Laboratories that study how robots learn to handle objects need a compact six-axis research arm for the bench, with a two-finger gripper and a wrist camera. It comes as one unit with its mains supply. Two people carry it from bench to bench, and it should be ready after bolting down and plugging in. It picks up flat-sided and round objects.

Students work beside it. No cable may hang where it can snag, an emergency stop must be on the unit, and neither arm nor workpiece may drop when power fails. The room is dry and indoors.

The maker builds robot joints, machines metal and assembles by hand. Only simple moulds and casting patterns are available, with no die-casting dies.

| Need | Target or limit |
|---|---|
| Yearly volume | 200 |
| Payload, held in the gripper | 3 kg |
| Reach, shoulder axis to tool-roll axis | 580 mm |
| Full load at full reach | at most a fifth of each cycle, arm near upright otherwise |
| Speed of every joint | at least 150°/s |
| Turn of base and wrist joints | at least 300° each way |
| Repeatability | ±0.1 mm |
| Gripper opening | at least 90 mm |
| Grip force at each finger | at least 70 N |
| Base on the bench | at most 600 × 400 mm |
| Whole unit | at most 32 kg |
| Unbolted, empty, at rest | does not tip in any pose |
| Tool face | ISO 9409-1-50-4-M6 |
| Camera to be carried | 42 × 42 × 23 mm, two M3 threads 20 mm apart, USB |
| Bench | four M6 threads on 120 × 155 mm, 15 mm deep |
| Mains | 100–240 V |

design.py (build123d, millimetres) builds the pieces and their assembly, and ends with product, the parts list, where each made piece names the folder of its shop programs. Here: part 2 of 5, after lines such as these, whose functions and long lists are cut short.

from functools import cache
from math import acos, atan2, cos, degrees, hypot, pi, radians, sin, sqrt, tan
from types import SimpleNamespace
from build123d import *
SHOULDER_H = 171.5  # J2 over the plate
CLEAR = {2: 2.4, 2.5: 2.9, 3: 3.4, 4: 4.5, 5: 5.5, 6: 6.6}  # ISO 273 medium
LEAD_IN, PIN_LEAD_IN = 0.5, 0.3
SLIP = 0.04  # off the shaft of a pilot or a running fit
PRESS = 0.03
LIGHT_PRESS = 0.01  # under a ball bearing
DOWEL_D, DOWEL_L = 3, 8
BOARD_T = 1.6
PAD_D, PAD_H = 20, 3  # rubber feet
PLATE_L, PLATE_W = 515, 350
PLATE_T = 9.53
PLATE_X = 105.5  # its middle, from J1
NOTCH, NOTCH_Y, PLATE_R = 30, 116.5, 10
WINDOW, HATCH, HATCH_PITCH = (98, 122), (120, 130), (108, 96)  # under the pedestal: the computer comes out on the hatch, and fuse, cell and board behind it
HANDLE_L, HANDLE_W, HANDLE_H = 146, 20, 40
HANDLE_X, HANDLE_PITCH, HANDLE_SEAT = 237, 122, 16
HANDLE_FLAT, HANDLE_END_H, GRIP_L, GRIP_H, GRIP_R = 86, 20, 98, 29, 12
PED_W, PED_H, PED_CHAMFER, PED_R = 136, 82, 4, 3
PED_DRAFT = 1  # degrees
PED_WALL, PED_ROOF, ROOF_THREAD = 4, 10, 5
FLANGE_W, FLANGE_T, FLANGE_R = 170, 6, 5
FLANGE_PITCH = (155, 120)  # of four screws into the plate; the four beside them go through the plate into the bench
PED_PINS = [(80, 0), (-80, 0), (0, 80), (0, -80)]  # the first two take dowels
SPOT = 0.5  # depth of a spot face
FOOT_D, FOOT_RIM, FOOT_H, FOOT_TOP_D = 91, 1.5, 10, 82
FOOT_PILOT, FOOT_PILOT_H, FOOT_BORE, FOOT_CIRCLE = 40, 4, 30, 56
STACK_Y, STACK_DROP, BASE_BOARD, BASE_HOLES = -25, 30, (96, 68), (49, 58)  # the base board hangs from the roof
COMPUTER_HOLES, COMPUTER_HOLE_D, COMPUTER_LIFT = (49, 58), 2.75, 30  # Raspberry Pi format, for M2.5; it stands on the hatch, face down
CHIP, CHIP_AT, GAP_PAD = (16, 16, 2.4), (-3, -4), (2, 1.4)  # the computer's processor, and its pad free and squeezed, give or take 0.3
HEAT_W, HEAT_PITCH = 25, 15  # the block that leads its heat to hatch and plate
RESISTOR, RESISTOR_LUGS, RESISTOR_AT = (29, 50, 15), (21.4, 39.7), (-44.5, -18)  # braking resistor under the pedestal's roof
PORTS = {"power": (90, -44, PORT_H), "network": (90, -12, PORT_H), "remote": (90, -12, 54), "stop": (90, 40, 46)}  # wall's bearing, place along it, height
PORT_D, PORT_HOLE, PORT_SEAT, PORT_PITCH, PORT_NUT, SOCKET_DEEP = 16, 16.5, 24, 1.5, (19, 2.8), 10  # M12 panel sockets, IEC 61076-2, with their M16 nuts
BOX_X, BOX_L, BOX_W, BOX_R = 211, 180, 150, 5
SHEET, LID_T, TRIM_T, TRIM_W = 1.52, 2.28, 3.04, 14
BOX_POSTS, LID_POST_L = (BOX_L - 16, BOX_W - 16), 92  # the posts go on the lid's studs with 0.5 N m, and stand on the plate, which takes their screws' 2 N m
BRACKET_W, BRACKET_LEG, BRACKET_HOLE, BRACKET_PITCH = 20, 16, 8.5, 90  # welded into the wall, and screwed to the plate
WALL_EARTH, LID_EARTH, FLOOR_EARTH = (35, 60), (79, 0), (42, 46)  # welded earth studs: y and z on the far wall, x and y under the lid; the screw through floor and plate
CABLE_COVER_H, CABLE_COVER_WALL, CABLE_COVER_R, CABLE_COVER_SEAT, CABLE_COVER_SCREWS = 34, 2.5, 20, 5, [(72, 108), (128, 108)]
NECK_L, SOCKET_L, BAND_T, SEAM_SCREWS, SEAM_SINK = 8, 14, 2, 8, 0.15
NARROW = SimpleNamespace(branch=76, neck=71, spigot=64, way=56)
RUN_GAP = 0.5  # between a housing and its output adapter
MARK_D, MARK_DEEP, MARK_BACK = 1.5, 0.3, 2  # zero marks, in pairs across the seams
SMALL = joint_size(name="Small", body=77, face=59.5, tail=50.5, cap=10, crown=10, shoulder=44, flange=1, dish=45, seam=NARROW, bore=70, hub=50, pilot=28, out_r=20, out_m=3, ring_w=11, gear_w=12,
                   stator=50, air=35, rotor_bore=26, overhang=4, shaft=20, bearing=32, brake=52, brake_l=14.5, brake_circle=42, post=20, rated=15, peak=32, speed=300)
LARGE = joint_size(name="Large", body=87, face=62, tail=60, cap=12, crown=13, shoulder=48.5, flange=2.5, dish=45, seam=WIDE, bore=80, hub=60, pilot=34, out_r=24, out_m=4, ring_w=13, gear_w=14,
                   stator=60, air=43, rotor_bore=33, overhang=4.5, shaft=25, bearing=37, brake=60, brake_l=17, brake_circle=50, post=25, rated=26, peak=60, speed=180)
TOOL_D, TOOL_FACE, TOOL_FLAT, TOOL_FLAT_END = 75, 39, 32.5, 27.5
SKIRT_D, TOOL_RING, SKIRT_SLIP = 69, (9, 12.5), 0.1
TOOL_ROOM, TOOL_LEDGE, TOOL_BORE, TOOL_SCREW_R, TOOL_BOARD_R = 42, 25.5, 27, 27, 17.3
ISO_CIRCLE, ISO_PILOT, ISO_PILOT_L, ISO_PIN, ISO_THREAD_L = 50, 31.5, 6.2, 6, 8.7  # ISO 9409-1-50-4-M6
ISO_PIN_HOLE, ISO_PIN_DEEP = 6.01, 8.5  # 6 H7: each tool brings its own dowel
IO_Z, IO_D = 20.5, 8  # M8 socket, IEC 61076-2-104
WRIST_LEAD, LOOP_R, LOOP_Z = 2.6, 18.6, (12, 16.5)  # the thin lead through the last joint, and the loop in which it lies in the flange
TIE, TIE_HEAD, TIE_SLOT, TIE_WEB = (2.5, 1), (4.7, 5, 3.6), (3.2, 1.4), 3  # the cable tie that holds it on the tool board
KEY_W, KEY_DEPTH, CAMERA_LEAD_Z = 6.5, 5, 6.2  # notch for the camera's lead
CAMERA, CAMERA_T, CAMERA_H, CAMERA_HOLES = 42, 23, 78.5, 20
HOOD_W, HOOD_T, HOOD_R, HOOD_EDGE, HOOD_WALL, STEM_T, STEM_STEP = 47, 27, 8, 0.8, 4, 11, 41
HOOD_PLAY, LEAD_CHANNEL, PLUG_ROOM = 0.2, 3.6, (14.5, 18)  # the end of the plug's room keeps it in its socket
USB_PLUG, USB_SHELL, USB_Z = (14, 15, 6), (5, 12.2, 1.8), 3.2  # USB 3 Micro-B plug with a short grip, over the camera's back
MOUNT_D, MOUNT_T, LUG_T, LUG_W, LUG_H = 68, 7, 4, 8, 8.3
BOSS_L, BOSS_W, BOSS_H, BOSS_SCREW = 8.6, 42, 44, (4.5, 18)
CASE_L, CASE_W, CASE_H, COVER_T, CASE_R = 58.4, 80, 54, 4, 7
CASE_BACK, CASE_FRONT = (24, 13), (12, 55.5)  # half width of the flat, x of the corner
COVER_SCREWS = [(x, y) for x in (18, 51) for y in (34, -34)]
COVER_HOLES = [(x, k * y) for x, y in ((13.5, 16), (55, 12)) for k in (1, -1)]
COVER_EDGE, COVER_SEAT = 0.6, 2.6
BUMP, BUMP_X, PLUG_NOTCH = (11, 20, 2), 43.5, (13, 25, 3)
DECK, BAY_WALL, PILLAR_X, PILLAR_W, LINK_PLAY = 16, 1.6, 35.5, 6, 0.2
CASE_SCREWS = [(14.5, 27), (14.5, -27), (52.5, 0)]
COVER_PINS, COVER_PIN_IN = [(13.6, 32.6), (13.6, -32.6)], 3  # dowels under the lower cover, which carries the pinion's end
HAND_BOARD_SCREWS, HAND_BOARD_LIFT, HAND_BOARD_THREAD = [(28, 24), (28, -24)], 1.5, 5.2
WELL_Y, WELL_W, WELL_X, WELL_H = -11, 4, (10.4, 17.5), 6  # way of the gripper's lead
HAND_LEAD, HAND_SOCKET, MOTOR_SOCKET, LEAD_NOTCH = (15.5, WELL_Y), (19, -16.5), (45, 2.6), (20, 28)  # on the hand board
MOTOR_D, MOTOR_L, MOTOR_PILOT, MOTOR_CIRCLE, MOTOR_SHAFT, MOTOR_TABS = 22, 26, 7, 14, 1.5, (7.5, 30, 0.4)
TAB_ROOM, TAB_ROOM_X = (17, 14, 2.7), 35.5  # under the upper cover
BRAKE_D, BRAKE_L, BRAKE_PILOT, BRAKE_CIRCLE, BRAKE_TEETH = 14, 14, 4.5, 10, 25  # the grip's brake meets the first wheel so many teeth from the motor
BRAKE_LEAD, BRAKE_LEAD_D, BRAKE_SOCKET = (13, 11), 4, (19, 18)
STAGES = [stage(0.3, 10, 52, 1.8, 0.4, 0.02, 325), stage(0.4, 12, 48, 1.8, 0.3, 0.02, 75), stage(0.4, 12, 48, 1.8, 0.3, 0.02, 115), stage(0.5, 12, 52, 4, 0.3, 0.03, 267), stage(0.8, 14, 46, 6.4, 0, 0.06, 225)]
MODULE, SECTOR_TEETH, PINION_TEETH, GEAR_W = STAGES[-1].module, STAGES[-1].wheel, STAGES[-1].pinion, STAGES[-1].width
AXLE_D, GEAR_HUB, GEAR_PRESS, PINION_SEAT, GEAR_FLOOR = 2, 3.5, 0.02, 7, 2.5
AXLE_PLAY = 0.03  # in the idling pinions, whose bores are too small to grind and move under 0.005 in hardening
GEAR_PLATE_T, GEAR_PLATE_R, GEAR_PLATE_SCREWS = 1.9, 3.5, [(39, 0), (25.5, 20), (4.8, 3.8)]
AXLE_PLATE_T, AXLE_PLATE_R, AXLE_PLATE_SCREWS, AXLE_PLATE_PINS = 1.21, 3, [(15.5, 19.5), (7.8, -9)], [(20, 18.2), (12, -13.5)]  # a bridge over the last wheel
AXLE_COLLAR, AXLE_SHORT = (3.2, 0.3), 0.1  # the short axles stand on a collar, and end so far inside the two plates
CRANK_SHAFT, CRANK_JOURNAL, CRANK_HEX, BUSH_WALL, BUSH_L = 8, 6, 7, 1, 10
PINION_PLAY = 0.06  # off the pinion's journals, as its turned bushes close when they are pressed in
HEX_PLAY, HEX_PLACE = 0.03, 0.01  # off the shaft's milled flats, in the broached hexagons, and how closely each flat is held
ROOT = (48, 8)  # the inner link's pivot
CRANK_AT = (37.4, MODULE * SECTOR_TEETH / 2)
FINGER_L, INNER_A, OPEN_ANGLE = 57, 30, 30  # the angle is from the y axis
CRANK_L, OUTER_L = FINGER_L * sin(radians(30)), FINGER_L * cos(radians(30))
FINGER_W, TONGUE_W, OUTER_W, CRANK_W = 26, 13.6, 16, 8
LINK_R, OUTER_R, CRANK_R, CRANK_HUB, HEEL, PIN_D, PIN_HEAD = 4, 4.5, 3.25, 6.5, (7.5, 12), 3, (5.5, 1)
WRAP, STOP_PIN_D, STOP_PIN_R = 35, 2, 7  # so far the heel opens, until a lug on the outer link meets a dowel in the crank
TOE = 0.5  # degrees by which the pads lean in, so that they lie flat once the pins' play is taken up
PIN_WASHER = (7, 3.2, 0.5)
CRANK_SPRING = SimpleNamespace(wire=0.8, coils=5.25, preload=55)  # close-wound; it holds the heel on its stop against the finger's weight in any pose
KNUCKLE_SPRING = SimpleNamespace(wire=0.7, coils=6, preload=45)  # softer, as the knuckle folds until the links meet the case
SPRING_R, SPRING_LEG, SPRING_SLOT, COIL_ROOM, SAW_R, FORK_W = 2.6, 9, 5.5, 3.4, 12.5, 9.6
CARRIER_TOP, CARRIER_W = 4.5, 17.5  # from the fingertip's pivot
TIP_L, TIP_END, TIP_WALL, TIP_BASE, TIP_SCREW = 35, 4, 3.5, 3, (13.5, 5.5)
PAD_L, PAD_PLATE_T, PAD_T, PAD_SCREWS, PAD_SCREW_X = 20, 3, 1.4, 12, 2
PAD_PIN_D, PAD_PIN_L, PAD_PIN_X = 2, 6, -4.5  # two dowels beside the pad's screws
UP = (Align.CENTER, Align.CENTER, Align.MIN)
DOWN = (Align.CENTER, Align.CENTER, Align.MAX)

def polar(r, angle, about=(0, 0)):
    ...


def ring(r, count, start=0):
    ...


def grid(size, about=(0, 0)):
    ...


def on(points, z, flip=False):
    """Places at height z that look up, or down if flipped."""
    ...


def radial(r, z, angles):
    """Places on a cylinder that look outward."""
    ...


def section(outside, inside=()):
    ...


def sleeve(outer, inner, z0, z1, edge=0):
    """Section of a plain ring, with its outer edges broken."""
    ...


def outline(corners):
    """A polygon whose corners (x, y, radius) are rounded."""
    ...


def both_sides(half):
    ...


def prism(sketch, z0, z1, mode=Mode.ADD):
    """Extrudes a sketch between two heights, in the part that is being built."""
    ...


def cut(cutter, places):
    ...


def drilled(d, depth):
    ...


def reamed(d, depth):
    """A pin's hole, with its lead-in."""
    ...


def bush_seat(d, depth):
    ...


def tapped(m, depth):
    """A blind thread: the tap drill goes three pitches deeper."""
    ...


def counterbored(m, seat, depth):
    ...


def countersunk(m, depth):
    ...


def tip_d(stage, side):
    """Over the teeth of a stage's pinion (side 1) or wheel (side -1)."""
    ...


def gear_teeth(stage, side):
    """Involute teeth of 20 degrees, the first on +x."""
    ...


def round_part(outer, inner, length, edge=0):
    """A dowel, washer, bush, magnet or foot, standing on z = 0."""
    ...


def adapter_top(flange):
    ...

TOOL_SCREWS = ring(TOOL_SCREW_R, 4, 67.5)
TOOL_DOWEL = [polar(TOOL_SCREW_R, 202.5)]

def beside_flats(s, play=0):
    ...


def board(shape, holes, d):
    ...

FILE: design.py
def make_brake_disc(s):
    """It slides on the shaft's two flats, so that both of its faces brake."""
    with BuildPart() as part:
        top, hub, disc = -s.shield, s.shaft + 3, s.brake_circle - 5
        revolve(section([(hub, top - 0.5), (hub, top - 1.7), (disc, top - 1.7), (disc, top - 3.2), (hub, top - 3.2), (hub, top - 8)]), Axis.Z)
        with BuildSketch(Plane.XY.offset(top)):
            Circle(s.nose / 2)
            add(beside_flats(s, SLIP), mode=Mode.SUBTRACT)
        extrude(amount=-8, mode=Mode.SUBTRACT)
    return part.part


def make_encoder_ring(s):
    with BuildPart() as part:
        top = -s.encoder
        revolve(section([(s.shaft + 2, top), (s.shaft + 2, top - 2), (s.shaft + 12, top - 2), (s.shaft + 12, top - 4)], [(s.shaft - 2, top, 0.3), (s.shaft - 2, top - 4)]), Axis.Z)
    return part.part


def make_encoder_reader():
    with BuildPart() as part:
        Box(6, 10, 2, align=DOWN)
    return part.part


# ---- Tool flange and camera
HUB_TOP = adapter_top(SMALL.flange)
HUB_RIM = HUB_TOP - NECK_L
ISO_SCREWS, ISO_DOWEL = ring(ISO_CIRCLE / 2, 4), [polar(ISO_CIRCLE / 2, 45)]
TOOL_BOARD_SCREWS = ring(TOOL_BOARD_R, 2, 135)
TOOL_BOARD_HOLES = [(x, -y) for x, y in TOOL_BOARD_SCREWS]  # the board lies face down
TOOL_SEAT = HUB_TOP + 20  # under the heads of the flange's screws
MOUNT_FACE = TOOL_FACE + MOUNT_T
IO_PLACE = radial(TOOL_FLAT, IO_Z, [90])
TOOL_MARK = radial(TOOL_D / 2, TOOL_RING[1] + MARK_BACK, [180])


def hood_screws(d):
    """Two screws hold the camera housing's ring on the flange's skirt."""
    return radial(d / 2, (HUB_RIM + TOOL_RING[0]) / 2, [180, 270])


def tool_flange_profile():
    outside = [(TOOL_D, TOOL_FACE, 0.8), (TOOL_D, TOOL_RING[1], 0.2), (SKIRT_D, TOOL_RING[1]), (SKIRT_D, HUB_RIM + 0.4, 0.3)]
    inside = [(ISO_PILOT, TOOL_FACE, LEAD_IN), (ISO_PILOT, TOOL_FACE - ISO_PILOT_L), (TOOL_BORE, TOOL_FACE - ISO_PILOT_L), (TOOL_BORE, TOOL_LEDGE), (TOOL_ROOM, TOOL_LEDGE),
              (TOOL_ROOM, HUB_TOP, LEAD_IN), (NARROW.spigot, HUB_TOP), (NARROW.spigot, HUB_RIM + 0.4, LEAD_IN)]
    return outside, inside


def make_tool_flange():
    with BuildPart() as flange:
        revolve(section(*tool_flange_profile()), Axis.Z)
        with Locations((0, TOOL_FLAT + 5, TOOL_RING[1])):
            Box(TOOL_D, 10, TOOL_FLAT_END - TOOL_RING[1], align=UP, mode=Mode.SUBTRACT)
        with Locations((SKIRT_D / 2, 0, HUB_TOP - 0.3)):
            Box(10, KEY_W, NECK_L, align=DOWN, mode=Mode.SUBTRACT)
        cut(tapped(6, ISO_THREAD_L), on(ISO_SCREWS, TOOL_FACE))
        cut(reamed(ISO_PIN_HOLE, ISO_PIN_DEEP), on(ISO_DOWEL, TOOL_FACE))
        cut(counterbored(3, TOOL_FACE - TOOL_SEAT, TOOL_FACE - HUB_TOP + 1), on(TOOL_SCREWS, TOOL_FACE))
        cut(drilled(DOWEL_D + PRESS, 5.5), on(TOOL_DOWEL, HUB_TOP, flip=True))
        cut(tapped(2, 5), on(TOOL_BOARD_SCREWS, TOOL_LEDGE, flip=True))
        cut(drilled(IO_D, TOOL_FLAT - TOOL_ROOM / 2 + 1), IO_PLACE)
        cut(drilled(2, 3), hood_screws(SKIRT_D))
        cut(drilled(MARK_D, MARK_DEEP), TOOL_MARK)
    return flange.part


def wrist_ring_profile():
    z0, z1 = TOOL_RING[0] + 0.05, TOOL_RING[1]
    return [(TOOL_D, z1, 0.2), (TOOL_D, z0, 0.2)], [(SKIRT_D + 0.1, z1, 0.4), (SKIRT_D + 0.1, z0, 0.4)]


def make_wrist_ring():
    with BuildPart() as part:
        revolve(section(*wrist_ring_profile()), Axis.Z)
    return part.part


def tool_board_outline():
    with BuildSketch() as sketch:
        Circle(TOOL_ROOM / 2 - 0.5)
        with GridLocations(0, TIE_WEB + TIE_SLOT[1], 1, 2):
            RectangleRounded(*TIE_SLOT, 0.6, mode=Mode.SUBTRACT)
    return sketch.sketch


def make_tool_board():
    return board(tool_board_outline(), TOOL_BOARD_HOLES, 2.2)


def make_cable_tie():
    """As it lies round the wrist lead and the web of the tool board."""
    (wide, thick), half, high = TIE, TIE_WEB / 2 + 0.05, BOARD_T + WRIST_LEAD
    with BuildPart() as tie:
        with BuildSketch(Plane.YZ):
            add(outline([(-half - thick, -thick, thick), (half + thick, -thick, thick), (half + thick, high + thick, thick), (-half - thick, high + thick, thick)]))
            add(outline([(-half, 0), (half, 0), (half, high, 1.3), (-half, high, 1.3)]), mode=Mode.SUBTRACT)
        extrude(amount=wide / 2, both=True)
        with Locations((0, 0, high + 0.2)):
            Box(*TIE_HEAD, align=UP)
    return tie.part


CAMERA_SCREWS = [(CAMERA_H + k * CAMERA_HOLES / 2, 0) for k in (1, -1)]
HOOD_BACK, HOOD_RING_END = HUB_RIM + HOOD_PLAY, TOOL_RING[0] - HOOD_PLAY
CAMERA_BACK = HOOD_BACK + HOOD_WALL


def make_camera_housing():
    top = CAMERA_H + HOOD_W / 2
    with BuildPart() as hood:
        prism(outline(both_sides([(0, HOOD_W / 2), (top, HOOD_W / 2, HOOD_R)])), HOOD_BACK, HOOD_RING_END)
        revolve(sleeve(TOOL_D, 0, HOOD_BACK, HOOD_RING_END), Axis.Z)
        prism(outline(both_sides([(STEM_STEP, HOOD_W / 2), (top, HOOD_W / 2, HOOD_R)])), HOOD_RING_END, HOOD_BACK + STEM_T)
        with BuildSketch(Plane.XY.offset(HOOD_BACK + STEM_T)):
            with Locations((CAMERA_H, 0)):
                RectangleRounded(HOOD_W, HOOD_W, HOOD_R)
        extrude(amount=HOOD_T - STEM_T)
        fillet([*hood.edges().group_by(Axis.Z)[-1], *[e for e in hood.edges().group_by(Axis.Z)[0] if e.center().X > STEM_STEP]], HOOD_EDGE)
        with BuildSketch(Plane.XY.offset(CAMERA_BACK)):
            with Locations((CAMERA_H, 0)):
                RectangleRounded(CAMERA + 0.6, CAMERA + 0.6, HOOD_R - 2.2)
        extrude(amount=HOOD_T, mode=Mode.SUBTRACT)
        with BuildSketch():
            Circle(SKIRT_D / 2 + 0.15)
            with Locations((NARROW.spigot / 2 + 5.3, 0)):
                Rectangle(10, KEY_W - 0.4, mode=Mode.SUBTRACT)  # the key
        extrude(amount=HUB_TOP, mode=Mode.SUBTRACT)
        with BuildSketch(Plane.XY.offset(CAMERA_LEAD_Z - LEAD_CHANNEL / 2)):  # the lead is laid in from the front, with its plug on
            with Locations((CAMERA_H - CAMERA / 2, 0)):
                Rectangle(CAMERA_H - CAMERA / 2, LEAD_CHANNEL, align=(Align.MAX, Align.CENTER))
                Rectangle(*PLUG_ROOM, align=(Align.MAX, Align.CENTER))
        extrude(amount=HOOD_T, mode=Mode.SUBTRACT)
        cut(countersunk(3, HOOD_WALL + 1), on(CAMERA_SCREWS, HOOD_BACK, flip=True))
        cut(countersunk(2, 4), hood_screws(TOOL_D - 0.2))
    return hood.part


def make_camera():
    with BuildPart() as camera:
        with BuildSketch():
            RectangleRounded(CAMERA, CAMERA, HOOD_R - 2.5)
        extrude(amount=CAMERA_T)
        with Locations(on([(0, 9), (0, -9)], CAMERA_T)):
            Cylinder(5, 0.8, align=DOWN, mode=Mode.SUBTRACT)  # the two lenses
        cut(drilled(3, 5.5), on([(x - CAMERA_H, y) for x, y in CAMERA_SCREWS], 0, flip=True))
        with Locations((-CAMERA / 2, 0, USB_Z)):
            Box(*[v + 0.1 for v in USB_SHELL], align=(Align.MIN, Align.CENTER, Align.CENTER), mode=Mode.SUBTRACT)
    return camera.part


def make_camera_plug():
    with BuildPart() as plug:
        Box(*USB_PLUG, align=(Align.MAX, Align.CENTER, Align.CENTER))
        fillet(plug.edges().filter_by(Axis.X), 1.5)
        Box(*USB_SHELL, align=(Align.MIN, Align.CENTER, Align.CENTER))
    return plug.part


def make_io_socket():
    """With its dust cap."""
    with BuildPart() as part:
        revolve(section([(7.4, 10.5, 0.6), (7.4, 0), (IO_D, 0), (IO_D, -8, 0.6)]), Axis.Z)
        with BuildSketch():
            RegularPolygon(4.2, 6, major_radius=False)
        extrude(amount=7.5)
    return part.part


LUGS = grid((2 * BOSS_SCREW[1], BOSS_W + 0.1 + LUG_T))
LUG_PLACES = [Location((x, k * (BOSS_W / 2 + 0.05 + LUG_T), MOUNT_FACE + BOSS_SCREW[0]), (-90 * k, 0, 0)) for x in (BOSS_SCREW[1], -BOSS_SCREW[1]) for k in (1, -1)]
BOSS_PIN = (-10, 14)  # y and z of the dowel between mount and gripper
MOUNT_PIN = [(BOSS_PIN[1], -BOSS_PIN[0])]


def gripper_mount_profile(top=MOUNT_FACE):
    back = TOOL_FACE - ISO_PILOT_L + 0.5
    return [(MOUNT_D, top), (MOUNT_D, TOOL_FACE), (ISO_PILOT - SLIP, TOOL_FACE), (ISO_PILOT - SLIP, back, LEAD_IN)], [(TOOL_BORE, top), (TOOL_BORE, back)]


def make_gripper_mount():
    with BuildPart() as mount:
        revolve(section(*gripper_mount_profile()), Axis.Z)
        with Locations(on(LUGS, MOUNT_FACE)):
            Box(LUG_W, LUG_T, LUG_H, align=UP)
        chamfer(mount.edges().group_by(Axis.Z)[-1], LEAD_IN)
        cut(drilled(DOWEL_D - 0.02, 5), on(MOUNT_PIN, MOUNT_FACE))
        cut(countersunk(6, MOUNT_T + 1), on(ISO_SCREWS, MOUNT_FACE - 0.1))
        cut(drilled(ISO_PIN - 0.02, MOUNT_T + 1), on(ISO_DOWEL, MOUNT_FACE - 0.9))
        cut(drilled(CLEAR[3], LUG_T), LUG_PLACES)
    return mount.part


# ---- Gripper. Places are those of the finger on +y, open
LINK_ANGLE = 90 - OPEN_ANGLE
CRANK_ANGLE, OUTER_ANGLE = LINK_ANGLE + 60, LINK_ANGLE - 30
KNUCKLE, TIP_PIVOT = polar(INNER_A, LINK_ANGLE, ROOT), polar(FINGER_L, LINK_ANGLE, ROOT)
CRANK_PIN, OUTER_PIVOT = polar(CRANK_L, CRANK_ANGLE, CRANK_AT), polar(FINGER_L, LINK_ANGLE, CRANK_AT)
HEEL_PIVOT = tuple(Vector(CRANK_AT[0] - ROOT[0], CRANK_AT[1] - ROOT[1]).rotate(Axis.Z, TOE))[:2]  # the outer link's pivot, in the fingertip's frame
AXLES = [CRANK_AT]  # of the motor, the three idling gears, the pinion and the drive sector
for mesh in reversed(STAGES):
    AXLES.insert(0, polar(mesh.module * (mesh.pinion + mesh.wheel) / 2, mesh.bearing, AXLES[0]))
MOTOR_AT, PINION_AT = AXLES[0], AXLES[4]
MOTOR_SCREWS = [polar(MOTOR_CIRCLE / 2, a, MOTOR_AT) for a in (90, 270)]
BRAKE_TURN = -360 * BRAKE_TEETH / STAGES[0].wheel  # from the motor, about the first wheel
BRAKE_AT = polar(STAGES[0].module * (STAGES[0].pinion + STAGES[0].wheel) / 2, STAGES[0].bearing + BRAKE_TURN, AXLES[1])
BRAKE_SCREWS = [polar(BRAKE_CIRCLE / 2, a, BRAKE_AT) for a in (90, 270)]
HALF_H = CASE_H / 2 - COVER_T
LINK_ROOM, CRANK_ROOM, HEEL_ROOM = FINGER_W / 2 + 0.3, CRANK_W / 2 + LINK_PLAY, OUTER_W / 2 + PIN_WASHER[2] + PIN_HEAD[1] + 0.6
# Undersides: of pinion and sectors, under the floor; of the last wheel over it; of the axle plate, the two levels of wheels on it, and the gear plate
GEAR_Z = -DECK - LINK_PLAY - GEAR_W
LOW_Z = GEAR_FLOOR - DECK + LINK_PLAY
AXLE_PLATE_Z = LOW_Z + STAGES[3].width + LINK_PLAY
MIDDLE_Z = AXLE_PLATE_Z + AXLE_PLATE_T + AXLE_COLLAR[1]
HIGH_Z = MIDDLE_Z + STAGES[2].width + LINK_PLAY
GEAR_PLATE_Z = HIGH_Z + STAGES[1].width + LINK_PLAY
MOTOR_Z = GEAR_PLATE_Z + GEAR_PLATE_T
CASE_SEAT = DECK - 2.6  # under the heads of the screws that join the halves
SHAFT_ENDS = (0.1 - HALF_H, DECK - 2.5)
FORK_FLOOR, TIP_FORK_FLOOR = LINK_R + 0.3, LINK_R + 0.8
SPRING_BED = SPRING_R - 0.2  # the legs are drawn into it


def leg_z(coil):
    """How far each leg of a torsion spring lies from its middle."""
    return coil.coils * coil.wire / 2


def pair(point):
    return [point, (point[0], -point[1])]


def case_outline():
    return outline(both_sides([(BOSS_L, CASE_BACK[0]), (CASE_BACK[1], CASE_W / 2, CASE_R), (CASE_FRONT[1], CASE_W / 2, CASE_R), (CASE_L, CASE_FRONT[0])]))


def bay_outline():
    """The room for the gears, or for the board, between the cover's screws."""
    (rear, y), (front, _) = COVER_SCREWS[0], COVER_SCREWS[2]
    side, boss = CASE_W / 2 - BAY_WALL, 3.5
    return outline(both_sides([(BOSS_L + BAY_WALL, CASE_BACK[0], 3), (BOSS_L + 3.4, y - boss, 2.5), (rear + boss, y - boss, 3.4), (rear + boss, side, 2.5), (front - boss, side, 2.5),
                               (front - boss, y - boss, 3.4), (CASE_FRONT[1] - 0.8, y - boss, 2.5), (CASE_L - BAY_WALL, CASE_FRONT[0], 3)]))


def crank_room():
    """Open to the sides and the front, all round the pillar."""
    edge, out = PILLAR_W / 2, CASE_L + 4
    return outline(both_sides([(PILLAR_X, edge, 2), (out, edge), (out, CASE_W / 2 + 4), (17.5, CASE_W / 2 + 4), (17.5, 39.5, 3), (CRANK_AT[0] - 9, CRANK_AT[1], 3)]))


def heel_room(side):
    out = CASE_L + 4
    return outline([(x, side * y, *r) for x, y, *r in [(17.5, 31.5, 3), (24, 29, 3), (out, 29), (out, CASE_W / 2 + 4), (17.5, CASE_W / 2 + 4)]])


def link_room(side):
    edge, out = PILLAR_W / 2, CASE_L + 4
    corner = (ROOT[0] - LINK_R - 1, ROOT[1] + 1)
    return outline([(x, side * y, *r) for x, y, *r in [(corner[0], edge, 2.5), (out, edge), (out, corner[1] + (out - corner[0]) * tan(radians(LINK_ANGLE + 6))), (*corner, 3)]])


def boss_screws(side):
    return [Location((BOSS_SCREW[0], k * BOSS_W / 2, side * BOSS_SCREW[1]), (-90 * k, 0, 0)) for k in (1, -1)]


def bush_bore(side):
    return (CRANK_JOURNAL if side > 0 else CRANK_SHAFT) + 2 * BUSH_WALL


def case_half(side):
    between, inward = lambda a, b: sorted((side * a, side * b)), side > 0
    with BuildPart() as half:
        prism(case_outline(), *between(0, HALF_H))
        prism(outline(both_sides([(0, BOSS_W / 2), (BOSS_L, BOSS_W / 2)])), *between(0, BOSS_H / 2))
        prism(bay_outline(), *between(DECK, HALF_H), Mode.SUBTRACT)
        prism(crank_room(), *between(0, CRANK_ROOM), Mode.SUBTRACT)
        for k in (1, -1):
            prism(heel_room(k), *between(0, HEEL_ROOM), Mode.SUBTRACT)
            prism(link_room(k), *between(0, LINK_ROOM), Mode.SUBTRACT)
        cut(bush_seat(bush_bore(side), BUSH_L), on(pair(CRANK_AT), side * CRANK_ROOM, inward))
        cut(drilled(bush_bore(side) - 1.5, DECK), on(pair(CRANK_AT), side * CRANK_ROOM, inward))
        cut(reamed(PIN_D + PRESS if side > 0 else PIN_D - 0.02, DECK - LINK_ROOM + 1), on(pair(ROOT), side * LINK_ROOM, inward))
        cut(tapped(2.5, 7.5), on(COVER_SCREWS, side * HALF_H, flip=side < 0))
        cut(tapped(3, 7), boss_screws(side))
    return half.part


def well(start):
    with BuildSketch() as sketch:
        with Locations(((start + WELL_X[1]) / 2, WELL_Y)):
            SlotOverall(WELL_X[1] - start, WELL_W)
    return sketch.sketch


def round_room(at, d):
    with BuildSketch() as sketch:
        with Locations(at):
            Circle(d / 2 + LINK_PLAY)
    return sketch.sketch


def motor_room():
    return round_room(MOTOR_AT, MOTOR_D)


def brake_room():
    """A slot that opens into the motor's room."""
    with BuildSketch() as sketch:
        SlotCenterPoint([(a + b) / 2 for a, b in zip(BRAKE_AT, MOTOR_AT)], BRAKE_AT, BRAKE_D + 2 * LINK_PLAY)
    return sketch.sketch


BRAKE_ROOM_H = MOTOR_Z + BRAKE_L + 1.2
BOSS_PIN_PLACE = Location((0, *BOSS_PIN), (0, -90, 0))


def make_upper_case():
    with BuildPart() as half:
        add(case_half(1))
        with Locations(on(HAND_BOARD_SCREWS, DECK)):
            Cylinder(2.5, HAND_BOARD_LIFT, align=UP)
        prism(motor_room(), 0, DECK, Mode.SUBTRACT)
        prism(brake_room(), 0, BRAKE_ROOM_H, Mode.SUBTRACT)
        cut(drilled(BRAKE_LEAD_D, DECK - BRAKE_ROOM_H), on([BRAKE_LEAD], DECK))
        cut(tapped(2, HAND_BOARD_THREAD), on(HAND_BOARD_SCREWS, DECK + HAND_BOARD_LIFT))
        cut(counterbored(2.5, DECK - CASE_SEAT, DECK + 1), on(CASE_SCREWS, DECK))
        cut(reamed(DOWEL_D + PRESS, 5), BOSS_PIN_PLACE)
        prism(well(-WELL_W), 0, WELL_H, Mode.SUBTRACT)
        prism(well(WELL_X[0]), 0, DECK + 1, Mode.SUBTRACT)
    return half.part

def wheel_room(k):
    return round_room(AXLES[k + 1], round(tip_d(STAGES[k], -1) + 0.6, 1))


def last_wheel_room():
    return wheel_room(3) + round_room(AXLES[3], round(tip_d(STAGES[3], 1) + 0.6, 1))


def gear_room():
    """Down to the ledge on which the axle plate lies."""
    return wheel_room(0) + wheel_room(1) + wheel_room(2) + round_room(BRAKE_AT, 2 * AXLE_PLATE_R) + axle_plate_outline(0.3)


def rounded(corners, r):
    with BuildSketch() as sketch:
        Polygon(*corners, align=None)
        offset(amount=r)
    return sketch.sketch


def gear_plate_outline(play=0):
    return rounded([*GEAR_PLATE_SCREWS[:2], BRAKE_SCREWS[0], GEAR_PLATE_SCREWS[2], AXLES[3]], GEAR_PLATE_R + play) - round_room(CRANK_AT, 2 * CRANK_HUB + 1)


def axle_plate_outline(play=0):
    return rounded([*AXLE_PLATE_SCREWS, *AXLE_PLATE_PINS[::-1]], AXLE_PLATE_R + play)


def make_lower_case():
    with BuildPart() as half:
        add(case_half(-1))
        prism(last_wheel_room(), GEAR_FLOOR - DECK, 0, Mode.SUBTRACT)
        prism(gear_room(), AXLE_PLATE_Z, 0, Mode.SUBTRACT)
        prism(gear_plate_outline(0.3) + motor_room() + brake_room(), GEAR_PLATE_Z, 0, Mode.SUBTRACT)
        cut(bush_seat(bush_bore(-1), GEAR_FLOOR), on([PINION_AT], GEAR_FLOOR - DECK))
        cut(drilled(AXLE_D - 0.02, GEAR_FLOOR + 1), on([AXLES[3]], -DECK, flip=True))
        cut(tapped(2, 5), on(GEAR_PLATE_SCREWS, GEAR_PLATE_Z))
        cut(tapped(2, 4), on(AXLE_PLATE_SCREWS, AXLE_PLATE_Z))
        cut(drilled(AXLE_D - 0.02, 4.5), on(AXLE_PLATE_PINS, AXLE_PLATE_Z))
        cut(drilled(AXLE_D - 0.02, COVER_PIN_IN + 1), on(COVER_PINS, -HALF_H, flip=True))
        cut(tapped(2.5, 8), on(CASE_SCREWS, 0))
    return half.part


def cover(side):
    face = side * CASE_H / 2
    with BuildPart() as part:
        prism(case_outline(), *sorted((side * HALF_H, face)))
        chamfer(part.edges().group_by(Axis.Z)[-1 if side > 0 else 0], COVER_EDGE)
        cut(counterbored(2.5, COVER_SEAT, COVER_T + 1), on(COVER_SCREWS, face, flip=side < 0))
    return part.part


def bump_outline():
    return outline([(*p, 2) for p in grid(BUMP[:2], (BUMP_X, 0))])


def plug_notch():
    return outline(both_sides([(0, PLUG_NOTCH[1] / 2), (PLUG_NOTCH[0], PLUG_NOTCH[1] / 2, 2)]))


def tab_room():
    """For the motor's end, its tabs and their lead."""
    return motor_room() + outline([(*p, 3) for p in grid(TAB_ROOM[:2], (TAB_ROOM_X, MOTOR_AT[1]))])


def make_upper_cover():
    with BuildPart() as part:
        add(cover(1))
        prism(tab_room(), HALF_H, HALF_H + TAB_ROOM[2], Mode.SUBTRACT)
        prism(bump_outline(), CASE_H / 2, CASE_H / 2 + BUMP[2])
        prism(plug_notch(), CASE_H / 2 - PLUG_NOTCH[2], CASE_H / 2, Mode.SUBTRACT)
        cut(drilled(2, 2.5), on(COVER_HOLES, CASE_H / 2))
    return part.part


def make_lower_cover():
    with BuildPart() as part:
        add(cover(-1))
        cut(bush_seat(bush_bore(-1), GEAR_FLOOR), on([PINION_AT], -HALF_H))
        cut(reamed(AXLE_D + PRESS, 2.8), on(COVER_PINS, -HALF_H))
    return part.part


def hand_board_outline():
    with BuildSketch() as sketch:
        add(outline(both_sides([(12.6, 28.5, 2), (53.5, 28.5, 2)])))
        SlotCenterPoint((0, MOTOR_AT[1]), MOTOR_AT, MOTOR_D + 1.6, mode=Mode.SUBTRACT)
        RectangleRounded(2 * LEAD_NOTCH[0], LEAD_NOTCH[1], 2, mode=Mode.SUBTRACT)
    return sketch.sketch


def make_hand_board():
    return board(hand_board_outline(), HAND_BOARD_SCREWS, 2.2)


def crank_hex(play=0):
    """Crank and sector sit on hexagons of the crank shaft."""
    with BuildSketch() as sketch:
        RegularPolygon((CRANK_HEX - play) / 2, 6, major_radius=False)
        fillet(sketch.vertices(), 0.6)
    return sketch.sketch


MESH = 270 - CRANK_ANGLE  # where the sectors mesh, from the crank
DRIVE_ARC, IDLE_ARC = (MESH - 61, MESH + 72), (MESH - 14, MESH + 74)
DRIVE_PHASE, IDLE_PHASE = MESH, MESH + 180 / SECTOR_TEETH
PINION_PHASES = [mesh.bearing + 180 + 180 / mesh.pinion for mesh in STAGES]  # a gap faces the wheel's first tooth
PINION_PHASES[-1] += (STAGES[-1].bearing - 270) * SECTOR_TEETH / PINION_TEETH


def sector_blank(arc):
    tip = tip_d(STAGES[-1], -1) / 2
    with BuildSketch() as sketch:
        with BuildLine():
            rim = CenterArc((0, 0), tip, arc[0], arc[1] - arc[0])
            flanks = [arc[1] + degrees(acos(CRANK_HUB / tip)), arc[0] - degrees(acos(CRANK_HUB / tip)) + 360]
            hub = CenterArc((0, 0), CRANK_HUB, flanks[0], flanks[1] - flanks[0])
            Line(rim @ 1, hub @ 0)
            Line(hub @ 1, rim @ 0)
        make_face()
    return sketch.sketch


def sector(arc, phase):
    with BuildPart() as gear:
        with BuildSketch():
            add(gear_teeth(STAGES[-1], -1), rotation=phase)
            add(sector_blank(arc), mode=Mode.INTERSECT)
            add(crank_hex(), mode=Mode.SUBTRACT)
        extrude(amount=GEAR_W)
    return gear.part


def make_drive_sector():
    return sector(DRIVE_ARC, DRIVE_PHASE)


def make_idle_sector():
    return sector(IDLE_ARC, IDLE_PHASE)


def pinion_profile(over_teeth):
    """A journal on each side of the teeth, and the seat of the last wheel."""
    journal, seat, top = CRANK_SHAFT - PINION_PLAY, PINION_SEAT + GEAR_PRESS, GEAR_Z + GEAR_W
    return [(seat, LOW_Z + STAGES[3].width, 0.3), (seat, LOW_Z), (journal, LOW_Z, 0.15), (journal, top), (over_teeth, top), (over_teeth, GEAR_Z), (journal, GEAR_Z), (journal, 0.2 - HALF_H - GEAR_FLOOR, 0.3)]


def make_pinion():
    with BuildPart() as gear:
        revolve(section(pinion_profile(CRANK_SHAFT + 1)), Axis.Z)
        prism(gear_teeth(STAGES[-1], 1), GEAR_Z, GEAR_Z + GEAR_W)
    return gear.part


def make_pinion_bush():
    return round_part(bush_bore(-1) + PRESS, CRANK_SHAFT, GEAR_FLOOR, 0.2)


def idler_pinion(mesh, length, teeth):
    """It runs on a fixed axle, and the wheel of the stage before is pressed on its hub, against the teeth's end."""
    with BuildPart() as gear:
        revolve(section([(GEAR_HUB + GEAR_PRESS, length, 0.15), (GEAR_HUB + GEAR_PRESS, 0)]), Axis.Z)
        extrude(gear_teeth(mesh, 1), teeth, dir=(0, 0, 1))
        cut(drilled(AXLE_D + AXLE_PLAY, length + 1), on([(0, 0)], length))
    return gear.part


SMALL_PINION_L, THIRD_PINION_L = GEAR_PLATE_Z - LINK_PLAY - MIDDLE_Z, GEAR_PLATE_Z - LINK_PLAY - LOW_Z
SMALL_TEETH_L, THIRD_TEETH_L = HIGH_Z - MIDDLE_Z, MIDDLE_Z - LOW_Z


def make_small_pinion():
    return idler_pinion(STAGES[1], SMALL_PINION_L, SMALL_TEETH_L)


def make_third_pinion():
    return idler_pinion(STAGES[3], THIRD_PINION_L, THIRD_TEETH_L)


def wheel(mesh, bore):
    with BuildPart() as gear:
        extrude(gear_teeth(mesh, -1), mesh.width, dir=(0, 0, 1))
        cut(drilled(bore, mesh.width + 1), on([(0, 0)], mesh.width))
    return gear.part


def make_first_wheel():
    return wheel(STAGES[0], GEAR_HUB)


def make_middle_wheel():
    return wheel(STAGES[1], GEAR_HUB)


def make_last_wheel():
    return wheel(STAGES[3], PINION_SEAT)


GEAR_PLATE_SEATS = [(MOTOR_PILOT, [MOTOR_AT]), (BRAKE_PILOT, [BRAKE_AT]), (AXLE_D + LIGHT_PRESS, AXLES[1:3]), (AXLE_D + PRESS, [AXLES[3]])]
AXLE_PLATE_SEATS = [(AXLE_D - LIGHT_PRESS, AXLES[1:3]), (AXLE_D + PRESS, AXLE_PLATE_PINS)]


def make_gear_plate():
    """It carries motor and brake, and the upper ends of the three axles."""
    with BuildPart() as plate:
        extrude(gear_plate_outline(), GEAR_PLATE_T, dir=(0, 0, 1))
        for d, places in GEAR_PLATE_SEATS:
            cut(drilled(d, GEAR_PLATE_T + 1), on(places, GEAR_PLATE_T))
        cut(countersunk(2, GEAR_PLATE_T + 1), on(GEAR_PLATE_SCREWS, GEAR_PLATE_T) + on(MOTOR_SCREWS + BRAKE_SCREWS, 0, flip=True))
    return plate.part


def make_axle_plate():
    """It carries the lower ends of the two short axles."""
    with BuildPart() as plate:
        extrude(axle_plate_outline(), AXLE_PLATE_T, dir=(0, 0, 1))
        for d, places in AXLE_PLATE_SEATS:
            cut(drilled(d, AXLE_PLATE_T + 1), on(places, AXLE_PLATE_T))
        cut(drilled(CLEAR[2], AXLE_PLATE_T + 1), on(AXLE_PLATE_SCREWS, AXLE_PLATE_T))
    return plate.part


def short_axle_profile():
    """From the collar's top. The gear stands on the collar and the gear plate lies over the gear, so the axle can't work out either way."""
    top, (collar, thick) = MOTOR_Z - MIDDLE_Z - AXLE_SHORT, AXLE_COLLAR
    return [(AXLE_D, top, 0.2), (AXLE_D, 0), (collar, 0), (collar, -thick), (AXLE_D, -thick), (AXLE_D, AXLE_SHORT - AXLE_PLATE_T - thick, 0.15)]


def make_short_axle():
    with BuildPart() as axle:
        revolve(section(short_axle_profile()), Axis.Z)
    return axle.part


def make_grip_motor():
    with BuildPart() as motor:
        revolve(section([(MOTOR_D, MOTOR_L, 0.5), (MOTOR_D, 0, 0.3), (MOTOR_PILOT - SLIP, 0), (MOTOR_PILOT - SLIP, -1, 0.3)], [(0, MOTOR_L), (0, 5), (MOTOR_SHAFT + 0.06, 5), (MOTOR_SHAFT + 0.06, -1)]), Axis.Z)
        with Locations(on(pair(polar(*MOTOR_TABS[:2])), MOTOR_L)):
            Box(3, 1.5, MOTOR_TABS[2], align=UP)
        cut(drilled(2, 3), on(ring(MOTOR_CIRCLE / 2, 2, 90), 0, flip=True))
    return motor.part


def make_grip_brake():
    """Coil, springs and disc lie in one case."""
    with BuildPart() as brake:
        revolve(section([(BRAKE_D, BRAKE_L, 0.5), (BRAKE_D, 0, 0.3), (BRAKE_PILOT - SLIP, 0), (BRAKE_PILOT - SLIP, -1, 0.3)], [(0, BRAKE_L), (0, 5), (MOTOR_SHAFT + 0.06, 5), (MOTOR_SHAFT + 0.06, -1)]), Axis.Z)
        cut(drilled(2, 3), on(ring(BRAKE_CIRCLE / 2, 2, 90), 0, flip=True))
    return brake.part


def make_pinion_shaft():
    """Motor and brake are each sold with this pinion on their shaft."""
    with BuildPart() as shaft:
        revolve(sleeve(MOTOR_SHAFT, 0, MIDDLE_Z - MOTOR_Z, 4.95), Axis.Z)
        prism(gear_teeth(STAGES[0], 1), MIDDLE_Z - MOTOR_Z, HIGH_Z - MOTOR_Z + 0.5)
    return shaft.part


def crank_shaft_profile():
    return [(CRANK_JOURNAL - PRESS, SHAFT_ENDS[1], 0.3), (CRANK_JOURNAL - PRESS, CRANK_W / 2), (CRANK_SHAFT - PRESS, CRANK_W / 2, 0.2), (CRANK_SHAFT - PRESS, SHAFT_ENDS[0], 0.2)], []


HEX_SEATS = [(-CRANK_W / 2, CRANK_W / 2), (SHAFT_ENDS[0], GEAR_Z + GEAR_W)]


def make_crank_shaft():
    with BuildPart() as shaft:
        revolve(section(*crank_shaft_profile()), Axis.Z)
        for z0, z1 in HEX_SEATS:
            with BuildSketch(Plane.XY.offset(z0)):
                Circle(CRANK_SHAFT)
                add(crank_hex(HEX_PLAY), mode=Mode.SUBTRACT)
            extrude(amount=z1 - z0, mode=Mode.SUBTRACT)
    return shaft.part


def spring_bed(at, toward, side):
    """The saw cut in a link's flank in which a spring's leg lies."""
    with BuildSketch() as sketch:
        with Locations((at + toward * SPRING_LEG / 2, side * (SPRING_BED + SAW_R))):
            SlotCenterToCenter(SPRING_LEG, 2 * SAW_R)
    return sketch.sketch


def slit(x0, x1, z0, z1):
    """Cuts right across a link, in the part that is being built."""
    prism(outline(both_sides([(x0, 20), (x1, 20)])), z0, z1, Mode.SUBTRACT)


def crank_outline():
    with BuildSketch() as sketch:
        Circle(CRANK_HUB)
        with Locations((CRANK_L / 2, 0)):
            SlotCenterToCenter(CRANK_L, 2 * CRANK_R)
        fillet([v for v in sketch.vertices() if 0 < v.X < CRANK_HUB and abs(v.Y) > 1], 4)
    return sketch.sketch


def make_crank():
    with BuildPart() as crank:
        extrude(crank_outline(), CRANK_W / 2, both=True)
        extrude(crank_hex(), CRANK_W / 2, both=True, mode=Mode.SUBTRACT)
        for d, x in ((PIN_D, CRANK_L), (STOP_PIN_D - 0.02, CRANK_L - STOP_PIN_R)):
            cut(reamed(d, CRANK_W + 1), on([(x, 0)], CRANK_W / 2))
        slit(CRANK_L - COIL_ROOM, CRANK_L + 5, -SPRING_SLOT / 2, SPRING_SLOT / 2)
        extrude(spring_bed(CRANK_L, -1, 1), SPRING_SLOT / 2, both=True, mode=Mode.SUBTRACT)
    return crank.part


def outer_link_outline():
    with BuildSketch() as sketch:
        with Locations((OUTER_L / 2, 0)):
            SlotCenterToCenter(OUTER_L, 2 * OUTER_R)
        add(outline([(0, 0), (0, -OUTER_R), (CRANK_R, -HEEL[0]), (CRANK_R + 2, -HEEL[0]), (HEEL[1], -OUTER_R), (HEEL[1], 0)]))
        with Locations(Rot(0, 0, 270 - WRAP) * Pos(0, -STOP_PIN_D / 2)):
            Rectangle(STOP_PIN_R + 1.3, OUTER_R - STOP_PIN_D / 2, align=(Align.MIN, Align.MAX))  # the lug
        fillet(sketch.vertices().sort_by_distance((*polar(OUTER_R, 260 - WRAP), 0))[0], 1.7)
    return sketch.sketch


SET_SCREW = Location((OUTER_L, OUTER_R, 0), (-90, 0, 0))
LEG_HOLE = Location((CRANK_R, SPRING_BED + 0.5, leg_z(CRANK_SPRING)), (0, -90, 0))


def make_outer_link():
    """Its heel stops the crank at a right angle, and its lugs at the end of the wrap."""
    with BuildPart() as link:
        extrude(outer_link_outline(), OUTER_W / 2, both=True)
        with BuildSketch(Plane.YZ.offset(CRANK_R)):
            add(outline(both_sides([(-12, FORK_W / 2), (CRANK_R + 0.25, FORK_W / 2, 1.6)])))
        extrude(amount=-13, mode=Mode.SUBTRACT)
        cut(reamed(PIN_D, OUTER_W + 1), on([(0, 0), (OUTER_L, 0)], OUTER_W / 2))
        cut(drilled(1, SPRING_LEG - CRANK_R + 0.5), LEG_HOLE)
        cut(drilled(2.5, OUTER_R - 0.5), SET_SCREW)
    return link.part


def link_outline(length, heel=False):
    with BuildSketch() as sketch:
        with Locations((length / 2, 0)):
            SlotCenterToCenter(length, 2 * LINK_R)
        if heel:
            add(outline([(length, 0), (length + LINK_R, 0), (length + LINK_R, LINK_R), (length, LINK_R)]))
    return sketch.sketch


def make_root_link():
    """The square heels of its fork keep the knuckle from folding toward the palm."""
    with BuildPart() as link:
        extrude(link_outline(INNER_A, heel=True), FINGER_W / 2, both=True)
        slit(INNER_A - FORK_FLOOR, INNER_A + 5, -TONGUE_W / 2 - LINK_PLAY, TONGUE_W / 2 + LINK_PLAY)
        extrude(spring_bed(INNER_A, -1, -1), SPRING_SLOT / 2, both=True, mode=Mode.SUBTRACT)
        cut(reamed(PIN_D + PRESS, FINGER_W + 1), on([(0, 0)], FINGER_W / 2))
        cut(reamed(PIN_D, FINGER_W + 1), on([(INNER_A, 0)], FINGER_W / 2))
    return link.part


INNER_B = FINGER_L - INNER_A
LINK_POCKET = (12, 19, 3)


def link_pocket():
    return Plane.XZ.offset(-LINK_R) * outline([(*p, 2.5) for p in grid(LINK_POCKET[:2], (INNER_B / 2, 0))])


def make_middle_link():
    with BuildPart() as link:
        extrude(link_outline(INNER_B), FINGER_W / 2, both=True)
        slit(-5, LINK_R, TONGUE_W / 2, FINGER_W / 2)
        slit(-5, LINK_R, -FINGER_W / 2, -TONGUE_W / 2)
        slit(-5, COIL_ROOM, -SPRING_SLOT / 2, SPRING_SLOT / 2)
        slit(INNER_B - TIP_FORK_FLOOR, INNER_B + 5, -TONGUE_W / 2 - LINK_PLAY, TONGUE_W / 2 + LINK_PLAY)
        extrude(spring_bed(0, 1, -1), SPRING_SLOT / 2, both=True, mode=Mode.SUBTRACT)
        extrude(link_pocket(), LINK_POCKET[2], dir=(0, -1, 0), mode=Mode.SUBTRACT)
        cut(reamed(PIN_D, FINGER_W + 1), on([(0, 0)], TONGUE_W / 2) + on([(INNER_B, 0)], FINGER_W / 2))
    return link.part


CARRIER_STEP, CARRIER_SLOT = LINK_R + 1, HEEL_PIVOT[0] + OUTER_R + 0.6
TIP_SCREWS = [Location((CARRIER_TOP, TIP_SCREW[0], k * TIP_SCREW[1]), (0, 90, 0)) for k in (1, -1)]


def carrier_outline():
    """About the fingertip's pivot."""
    x, y = HEEL_PIVOT
    with BuildSketch() as sketch:
        add(outline([(CARRIER_TOP, 0), (CARRIER_TOP, CARRIER_W), polar(OUTER_R, 100, HEEL_PIVOT), (x, y - OUTER_R), (-LINK_R, y - OUTER_R, 2.45), (-LINK_R, 0)]))
        Circle(LINK_R)
        with Locations(HEEL_PIVOT):
            Circle(OUTER_R)
    return sketch.sketch


def make_tip_carrier():
    with BuildPart() as part:
        extrude(carrier_outline(), FINGER_W / 2, both=True)
        slit(-20, CARRIER_SLOT, -OUTER_W / 2 - LINK_PLAY, OUTER_W / 2 + LINK_PLAY)
        for z0, z1 in ((TONGUE_W / 2, FINGER_W / 2), (-FINGER_W / 2, -TONGUE_W / 2)):
            prism(outline([(-6, -6), (6, -6), (6, CARRIER_STEP), (-6, CARRIER_STEP)]), z0, z1, Mode.SUBTRACT)
        cut(reamed(PIN_D, FINGER_W + 1), on([(0, 0)], TONGUE_W / 2) + on([HEEL_PIVOT], FINGER_W / 2))
        cut(drilled(3, CARRIER_TOP - CARRIER_SLOT), TIP_SCREWS)
    return part.part


TIP_X = CARRIER_TOP + TIP_L
PAD_PLACES = [Location((TIP_X - PAD_L / 2 + PAD_SCREW_X, TIP_WALL, k * PAD_SCREWS / 2), (-90, 0, 0)) for k in (1, -1)]
PAD_PIN_PLACES = [Pos(PAD_PIN_X, 0, 0) * p for p in PAD_PLACES]
PAD_HOLES, PAD_PINS = [[(x, k * PAD_SCREWS / 2) for k in (1, -1)] for x in (PAD_SCREW_X, PAD_SCREW_X + PAD_PIN_X)]


def fingertip_outline():
    return outline([(CARRIER_TOP, 0), (TIP_X, 0), (TIP_X, TIP_END, 2), (CARRIER_TOP + TIP_BASE, CARRIER_W), (CARRIER_TOP, CARRIER_W)])


def fingertip_hollow():
    return Plane.XZ.offset(-TIP_WALL) * outline(both_sides([(CARRIER_TOP + TIP_BASE, FINGER_W / 2 - 2, 2.5), (TIP_X + 7, FINGER_W / 2 - 2)]))


def make_fingertip():
    with BuildPart() as tip:
        extrude(fingertip_outline(), FINGER_W / 2, both=True)
        extrude(fingertip_hollow(), CARRIER_W, dir=(0, 1, 0), mode=Mode.SUBTRACT)
        cut(drilled(CLEAR[3], TIP_BASE + 1), [Pos(TIP_BASE, 0, 0) * p for p in TIP_SCREWS])
        cut(drilled(CLEAR[2.5], TIP_WALL + 1), PAD_PLACES)
        cut(drilled(PAD_PIN_D + PRESS, TIP_WALL + 1), PAD_PIN_PLACES)
    return tip.part


def make_pad_plate():
    with BuildPart() as part:
        Box(PAD_L, FINGER_W, PAD_PLATE_T, align=DOWN)
        cut(drilled(2.5, PAD_PLATE_T + 1), on(PAD_HOLES, 0))
        cut(drilled(PAD_PIN_D - 0.02, PAD_PLATE_T + 1), on(PAD_PINS, 0))
    return part.part


def make_pad():
    with BuildPart() as part:
        with BuildSketch():
            RectangleRounded(PAD_L, FINGER_W, 0.8)
        extrude(amount=PAD_T)
    return part.part


CLIP = (2.3, 6, 0.6)  # DIN 6799: groove, outside, thickness
SHORT_GRIP = OUTER_W + 2 * PIN_WASHER[2]


def pivot_pin_profile(grip):
    return [(PIN_HEAD[0], PIN_HEAD[1], 0.3), (PIN_HEAD[0], 0), (PIN_D - PRESS, 0), (PIN_D - PRESS, -grip - 1.4, 0.2)], []


def clip_groove(grip):
    return (-grip - 0.05 - CLIP[2] - 0.05, -grip - 0.05)


def pivot_pin(grip):
    with BuildPart() as pin:
        revolve(section(*pivot_pin_profile(grip)), Axis.Z)
        revolve(sleeve(PIN_D + 1, CLIP[0], *clip_groove(grip)), Axis.Z, mode=Mode.SUBTRACT)
    return pin.part


def make_long_pin():
    return pivot_pin(FINGER_W)


def make_short_pin():
    return pivot_pin(SHORT_GRIP)


def make_clip():
    with BuildPart() as clip:
        with BuildSketch():
            Circle(CLIP[1] / 2)
            Circle(CLIP[0] / 2, mode=Mode.SUBTRACT)
            Rectangle(CLIP[1], 0.85 * CLIP[0], align=(Align.MIN, Align.CENTER), mode=Mode.SUBTRACT)
        extrude(amount=CLIP[2])
    return clip.part


def torsion_spring(coil, legs):
    """Each leg is (where it leaves the coil, where it heads, its height). The coils are drawn as a ring."""
    wall = coil.wire + 0.1
    with BuildPart() as spring:
        revolve(sleeve(2 * SPRING_R + wall, 2 * SPRING_R - wall, -leg_z(coil) - wall / 2, leg_z(coil) + wall / 2), Axis.Z)
        for leaves, heads, z in legs:
            with BuildSketch(Plane((*polar(SPRING_R, leaves), z), z_dir=(*polar(1, heads), 0))):
                Circle(coil.wire / 2)
            extrude(amount=SPRING_LEG)
    return spring.part


KNUCKLE_LEGS = [(270, 180, -leg_z(KNUCKLE_SPRING)), (270, 0, leg_z(KNUCKLE_SPRING))]
CRANK_LEGS = [(180, 270, -leg_z(CRANK_SPRING)), (90, 0, leg_z(CRANK_SPRING))]


# ---- Plate, pedestal and supply box, with z = 0 on the plate's top
HANDLE_SCREWS = grid((2 * HANDLE_X, HANDLE_PITCH), (PLATE_X, 0))
BOX_SCREWS = grid(BOX_POSTS, (BOX_X, 0))
FLOOR_SCREWS = ring(BOX_L / 2 - TRIM_W - 6, 2)
WALL_SCREWS = grid((BOX_L - 2 * (SHEET + BRACKET_HOLE), BRACKET_PITCH))
PED_SCREWS, BENCH_SCREWS = grid(FLANGE_PITCH), grid(FLANGE_PITCH[::-1])
PED_BOLTS = PED_SCREWS + BENCH_SCREWS
FEET = [*grid((PLATE_L - 2 * NOTCH - PAD_D - 2, PLATE_W - PAD_D - 2), (PLATE_X, 0)), *pair((PLATE_X - PLATE_L / 2 + PAD_D / 2 + 1, NOTCH_Y - PAD_D / 2))]
HATCH_SCREWS = grid(HATCH_PITCH)
FOOT_SCREWS, FOOT_PIN, FOOT_SLOT = ring(FOOT_CIRCLE / 2, 6, 30), [(FOOT_CIRCLE / 2, 0)], 180
BASE_MARK = [(FOOT_D / 2 + MARK_BACK, 0)]
STACK_POSTS, COMPUTER_POSTS = grid(BASE_HOLES, (0, STACK_Y)), grid(COMPUTER_HOLES, (0, STACK_Y))
CEILING = PED_H - PED_ROOF + SPOT
STACK_Z = CEILING - STACK_DROP - BOARD_T  # under the base board
COMPUTER_Z = COMPUTER_LIFT + BOARD_T - PLATE_T  # the computer's back
HEAT_AT, HEAT_L = (-CHIP_AT[0], STACK_Y + CHIP_AT[1]), COMPUTER_LIFT - CHIP[2] - GAP_PAD[1]  # block and posts stand on the same face of the hatch
HEAT_SCREWS = ring(HEAT_PITCH / 2, 2)
RESISTOR_HOLES = grid(RESISTOR_LUGS)[::2]
RESISTOR_SCREWS = [(RESISTOR_AT[0] + x, RESISTOR_AT[1] - y) for x, y in RESISTOR_HOLES]  # it hangs upside down
FOOT_NECK = SHOULDER_H - LARGE.face - RUN_GAP - LARGE.flange  # top of the foot's neck


def plate_outline():
    end, side = PLATE_L / 2, PLATE_W / 2
    corner = [(end, NOTCH_Y, PLATE_R), (end - NOTCH, NOTCH_Y + NOTCH, PLATE_R), (end - NOTCH, side, PLATE_R)]
    return outline([(PLATE_X + x, y, r) for x, y, r in both_sides([*corner, *[(-x, y, r) for x, y, r in reversed(corner)]])])


def under_pedestal(size):
    with BuildSketch() as sketch:
        RectangleRounded(*size, PLATE_R)
    return sketch.sketch


def in_box(points):
    return [(BOX_X + x, y) for x, y in points]


def make_plate():
    with BuildPart() as plate:
        prism(plate_outline(), -PLATE_T, 0)
        chamfer(plate.edges().group_by(Axis.Z)[-1], 0.5)
        cut(drilled(6, PLATE_T + 1), on(PED_SCREWS + HANDLE_SCREWS, 0))
        cut(drilled(CLEAR[6], PLATE_T + 1), on(BENCH_SCREWS, 0))
        cut(drilled(DOWEL_D - 0.02, PLATE_T + 1), on(PED_PINS[:2], 0))
        cut(countersunk(4, PLATE_T + 1), on(BOX_SCREWS, -PLATE_T, flip=True))
        cut(countersunk(3, PLATE_T + 1), on(in_box(WALL_SCREWS), -PLATE_T, flip=True))
        cut(drilled(3, PLATE_T + 1), on(in_box(FLOOR_SCREWS) + HATCH_SCREWS + CABLE_COVER_SCREWS, 0))
        cut(drilled(4, PLATE_T + 1), on(in_box([FLOOR_EARTH]), 0))
        prism(under_pedestal(WINDOW), -PLATE_T, 0, Mode.SUBTRACT)
    return plate.part


def hatch_holes():
    return on(HATCH_SCREWS + [(HEAT_AT[0] + x, HEAT_AT[1] + y) for x, y in HEAT_SCREWS], 0, flip=True)


def make_hatch():
    with BuildPart() as hatch:
        extrude(under_pedestal(HATCH), LID_T)
        cut(countersunk(3, LID_T + 1), hatch_holes())
        cut(countersunk(2.5, LID_T + 1), on(COMPUTER_POSTS, 0, flip=True))
    return hatch.part


def make_heat_block():
    with BuildPart() as block:
        Box(HEAT_W, HEAT_W, HEAT_L, align=UP)
        cut(tapped(3, 8), on(HEAT_SCREWS, 0, flip=True))
    return block.part


def make_gap_pad():
    with BuildPart() as pad:
        Box(*CHIP[:2], GAP_PAD[0], align=UP)
    return pad.part


def make_handle():
    with BuildPart() as handle:
        with BuildSketch(Plane.YZ):
            half = [(GRIP_L / 2, GRIP_H, GRIP_R), (GRIP_L / 2, 0), (HANDLE_L / 2, 0), (HANDLE_L / 2, HANDLE_END_H), (HANDLE_FLAT / 2, HANDLE_H)]
            add(outline([*half, *[(-y, z, *r) for y, z, *r in reversed(half)]]))
        extrude(amount=HANDLE_W / 2, both=True)
        fillet([e for e in handle.edges() if e.center().Z > 1], 1.2)
        cut(counterbored(6, HANDLE_H - HANDLE_SEAT, HANDLE_H + 1), on([(0, k * HANDLE_PITCH / 2) for k in (1, -1)], HANDLE_H))
    return handle.part


def wall_place(bearing, along, z, inset=0):
    """On the pedestal's drafted wall, looking out."""
    return Rot(0, 0, bearing) * Pos(PED_W / 2 - (z - FLANGE_T) * tan(radians(PED_DRAFT)), along, z) * Rot(0, 90 - PED_DRAFT, 0) * Pos(0, 0, -inset)


PORT_PLACES = {name: wall_place(*port, SPOT) for name, port in PORTS.items()}  # on their spot faces

def drafted(levels):
    """A square block with round corners, through levels of (z, width, corner radius)."""
    with BuildPart() as block:
        for z, width, r in levels:
            with BuildSketch(Plane.XY.offset(z)):
                RectangleRounded(width, width, r)
        loft(ruled=True)
    return block.part


def lean(z, width):
    return width - 2 * (z - FLANGE_T) * tan(radians(PED_DRAFT))


def pedestal_room(stock=0):
    ceiling, room = PED_H - PED_ROOF, PED_W - 2 * PED_WALL
    return drafted([(-stock, lean(-stock, room), 4), (ceiling - 3, lean(ceiling - 3, room), 4), (ceiling, lean(ceiling - 3, room) - 6, 4)])


def pedestal_block(stock=0):
    """Stock lies under the flange and on the roof."""
    eaves = PED_H - PED_CHAMFER
    with BuildPart() as casting:
        add(drafted([(-stock, lean(-stock, FLANGE_W), FLANGE_R), (FLANGE_T, FLANGE_W, FLANGE_R)]))
        add(drafted([(FLANGE_T, PED_W, PED_R), (eaves, lean(eaves, PED_W), PED_R), (PED_H + stock, lean(eaves, PED_W) - 2 * (PED_CHAMFER + stock), PED_R)]))
        fillet([e for e in casting.edges() if abs(e.center().Z - FLANGE_T) < 0.01 and max(abs(e.center().X), abs(e.center().Y)) < PED_W / 2 + 1], 2.5)
    return casting.part


def resistor_seat():
    with BuildSketch() as sketch:
        with Locations(RESISTOR_AT):
            RectangleRounded(RESISTOR[0] + 1, RESISTOR[1] + 18, 9)
    return sketch.sketch


def make_pedestal():
    with BuildPart() as pedestal:
        add(pedestal_block())
        add(pedestal_room(), mode=Mode.SUBTRACT)
        cut(counterbored(6, SPOT, FLANGE_T + 1), on(PED_BOLTS, FLANGE_T))
        cut(drilled(DOWEL_D + PRESS, FLANGE_T + 1), on(PED_PINS, FLANGE_T))
        revolve(section([(FOOT_PILOT + 2 * LEAD_IN, PED_H), (FOOT_PILOT, PED_H - LEAD_IN), (FOOT_PILOT, PED_H - PED_ROOF)]), Axis.Z, mode=Mode.SUBTRACT)
        cut(counterbored(5, SPOT, PED_ROOF + 1), on(FOOT_SCREWS, CEILING - SPOT, flip=True))
        with Locations(on(STACK_POSTS, CEILING)):
            Cylinder(4, 2 * SPOT, align=DOWN, mode=Mode.SUBTRACT)
        prism(resistor_seat(), CEILING - SPOT, CEILING, Mode.SUBTRACT)
        cut(tapped(3, ROOF_THREAD), on(STACK_POSTS + RESISTOR_SCREWS, CEILING, flip=True))
        cut(drilled(DOWEL_D + PRESS, PED_ROOF + 1), on(FOOT_PIN, PED_H))
        cut(drilled(MARK_D, MARK_DEEP), on(BASE_MARK, PED_H))
        with Locations(*PORT_PLACES.values()):
            Cylinder(PORT_SEAT / 2, 2 * SPOT, align=UP, mode=Mode.SUBTRACT)
            Cylinder(PORT_HOLE / 2, PED_WALL, align=DOWN, mode=Mode.SUBTRACT)
    return pedestal.part
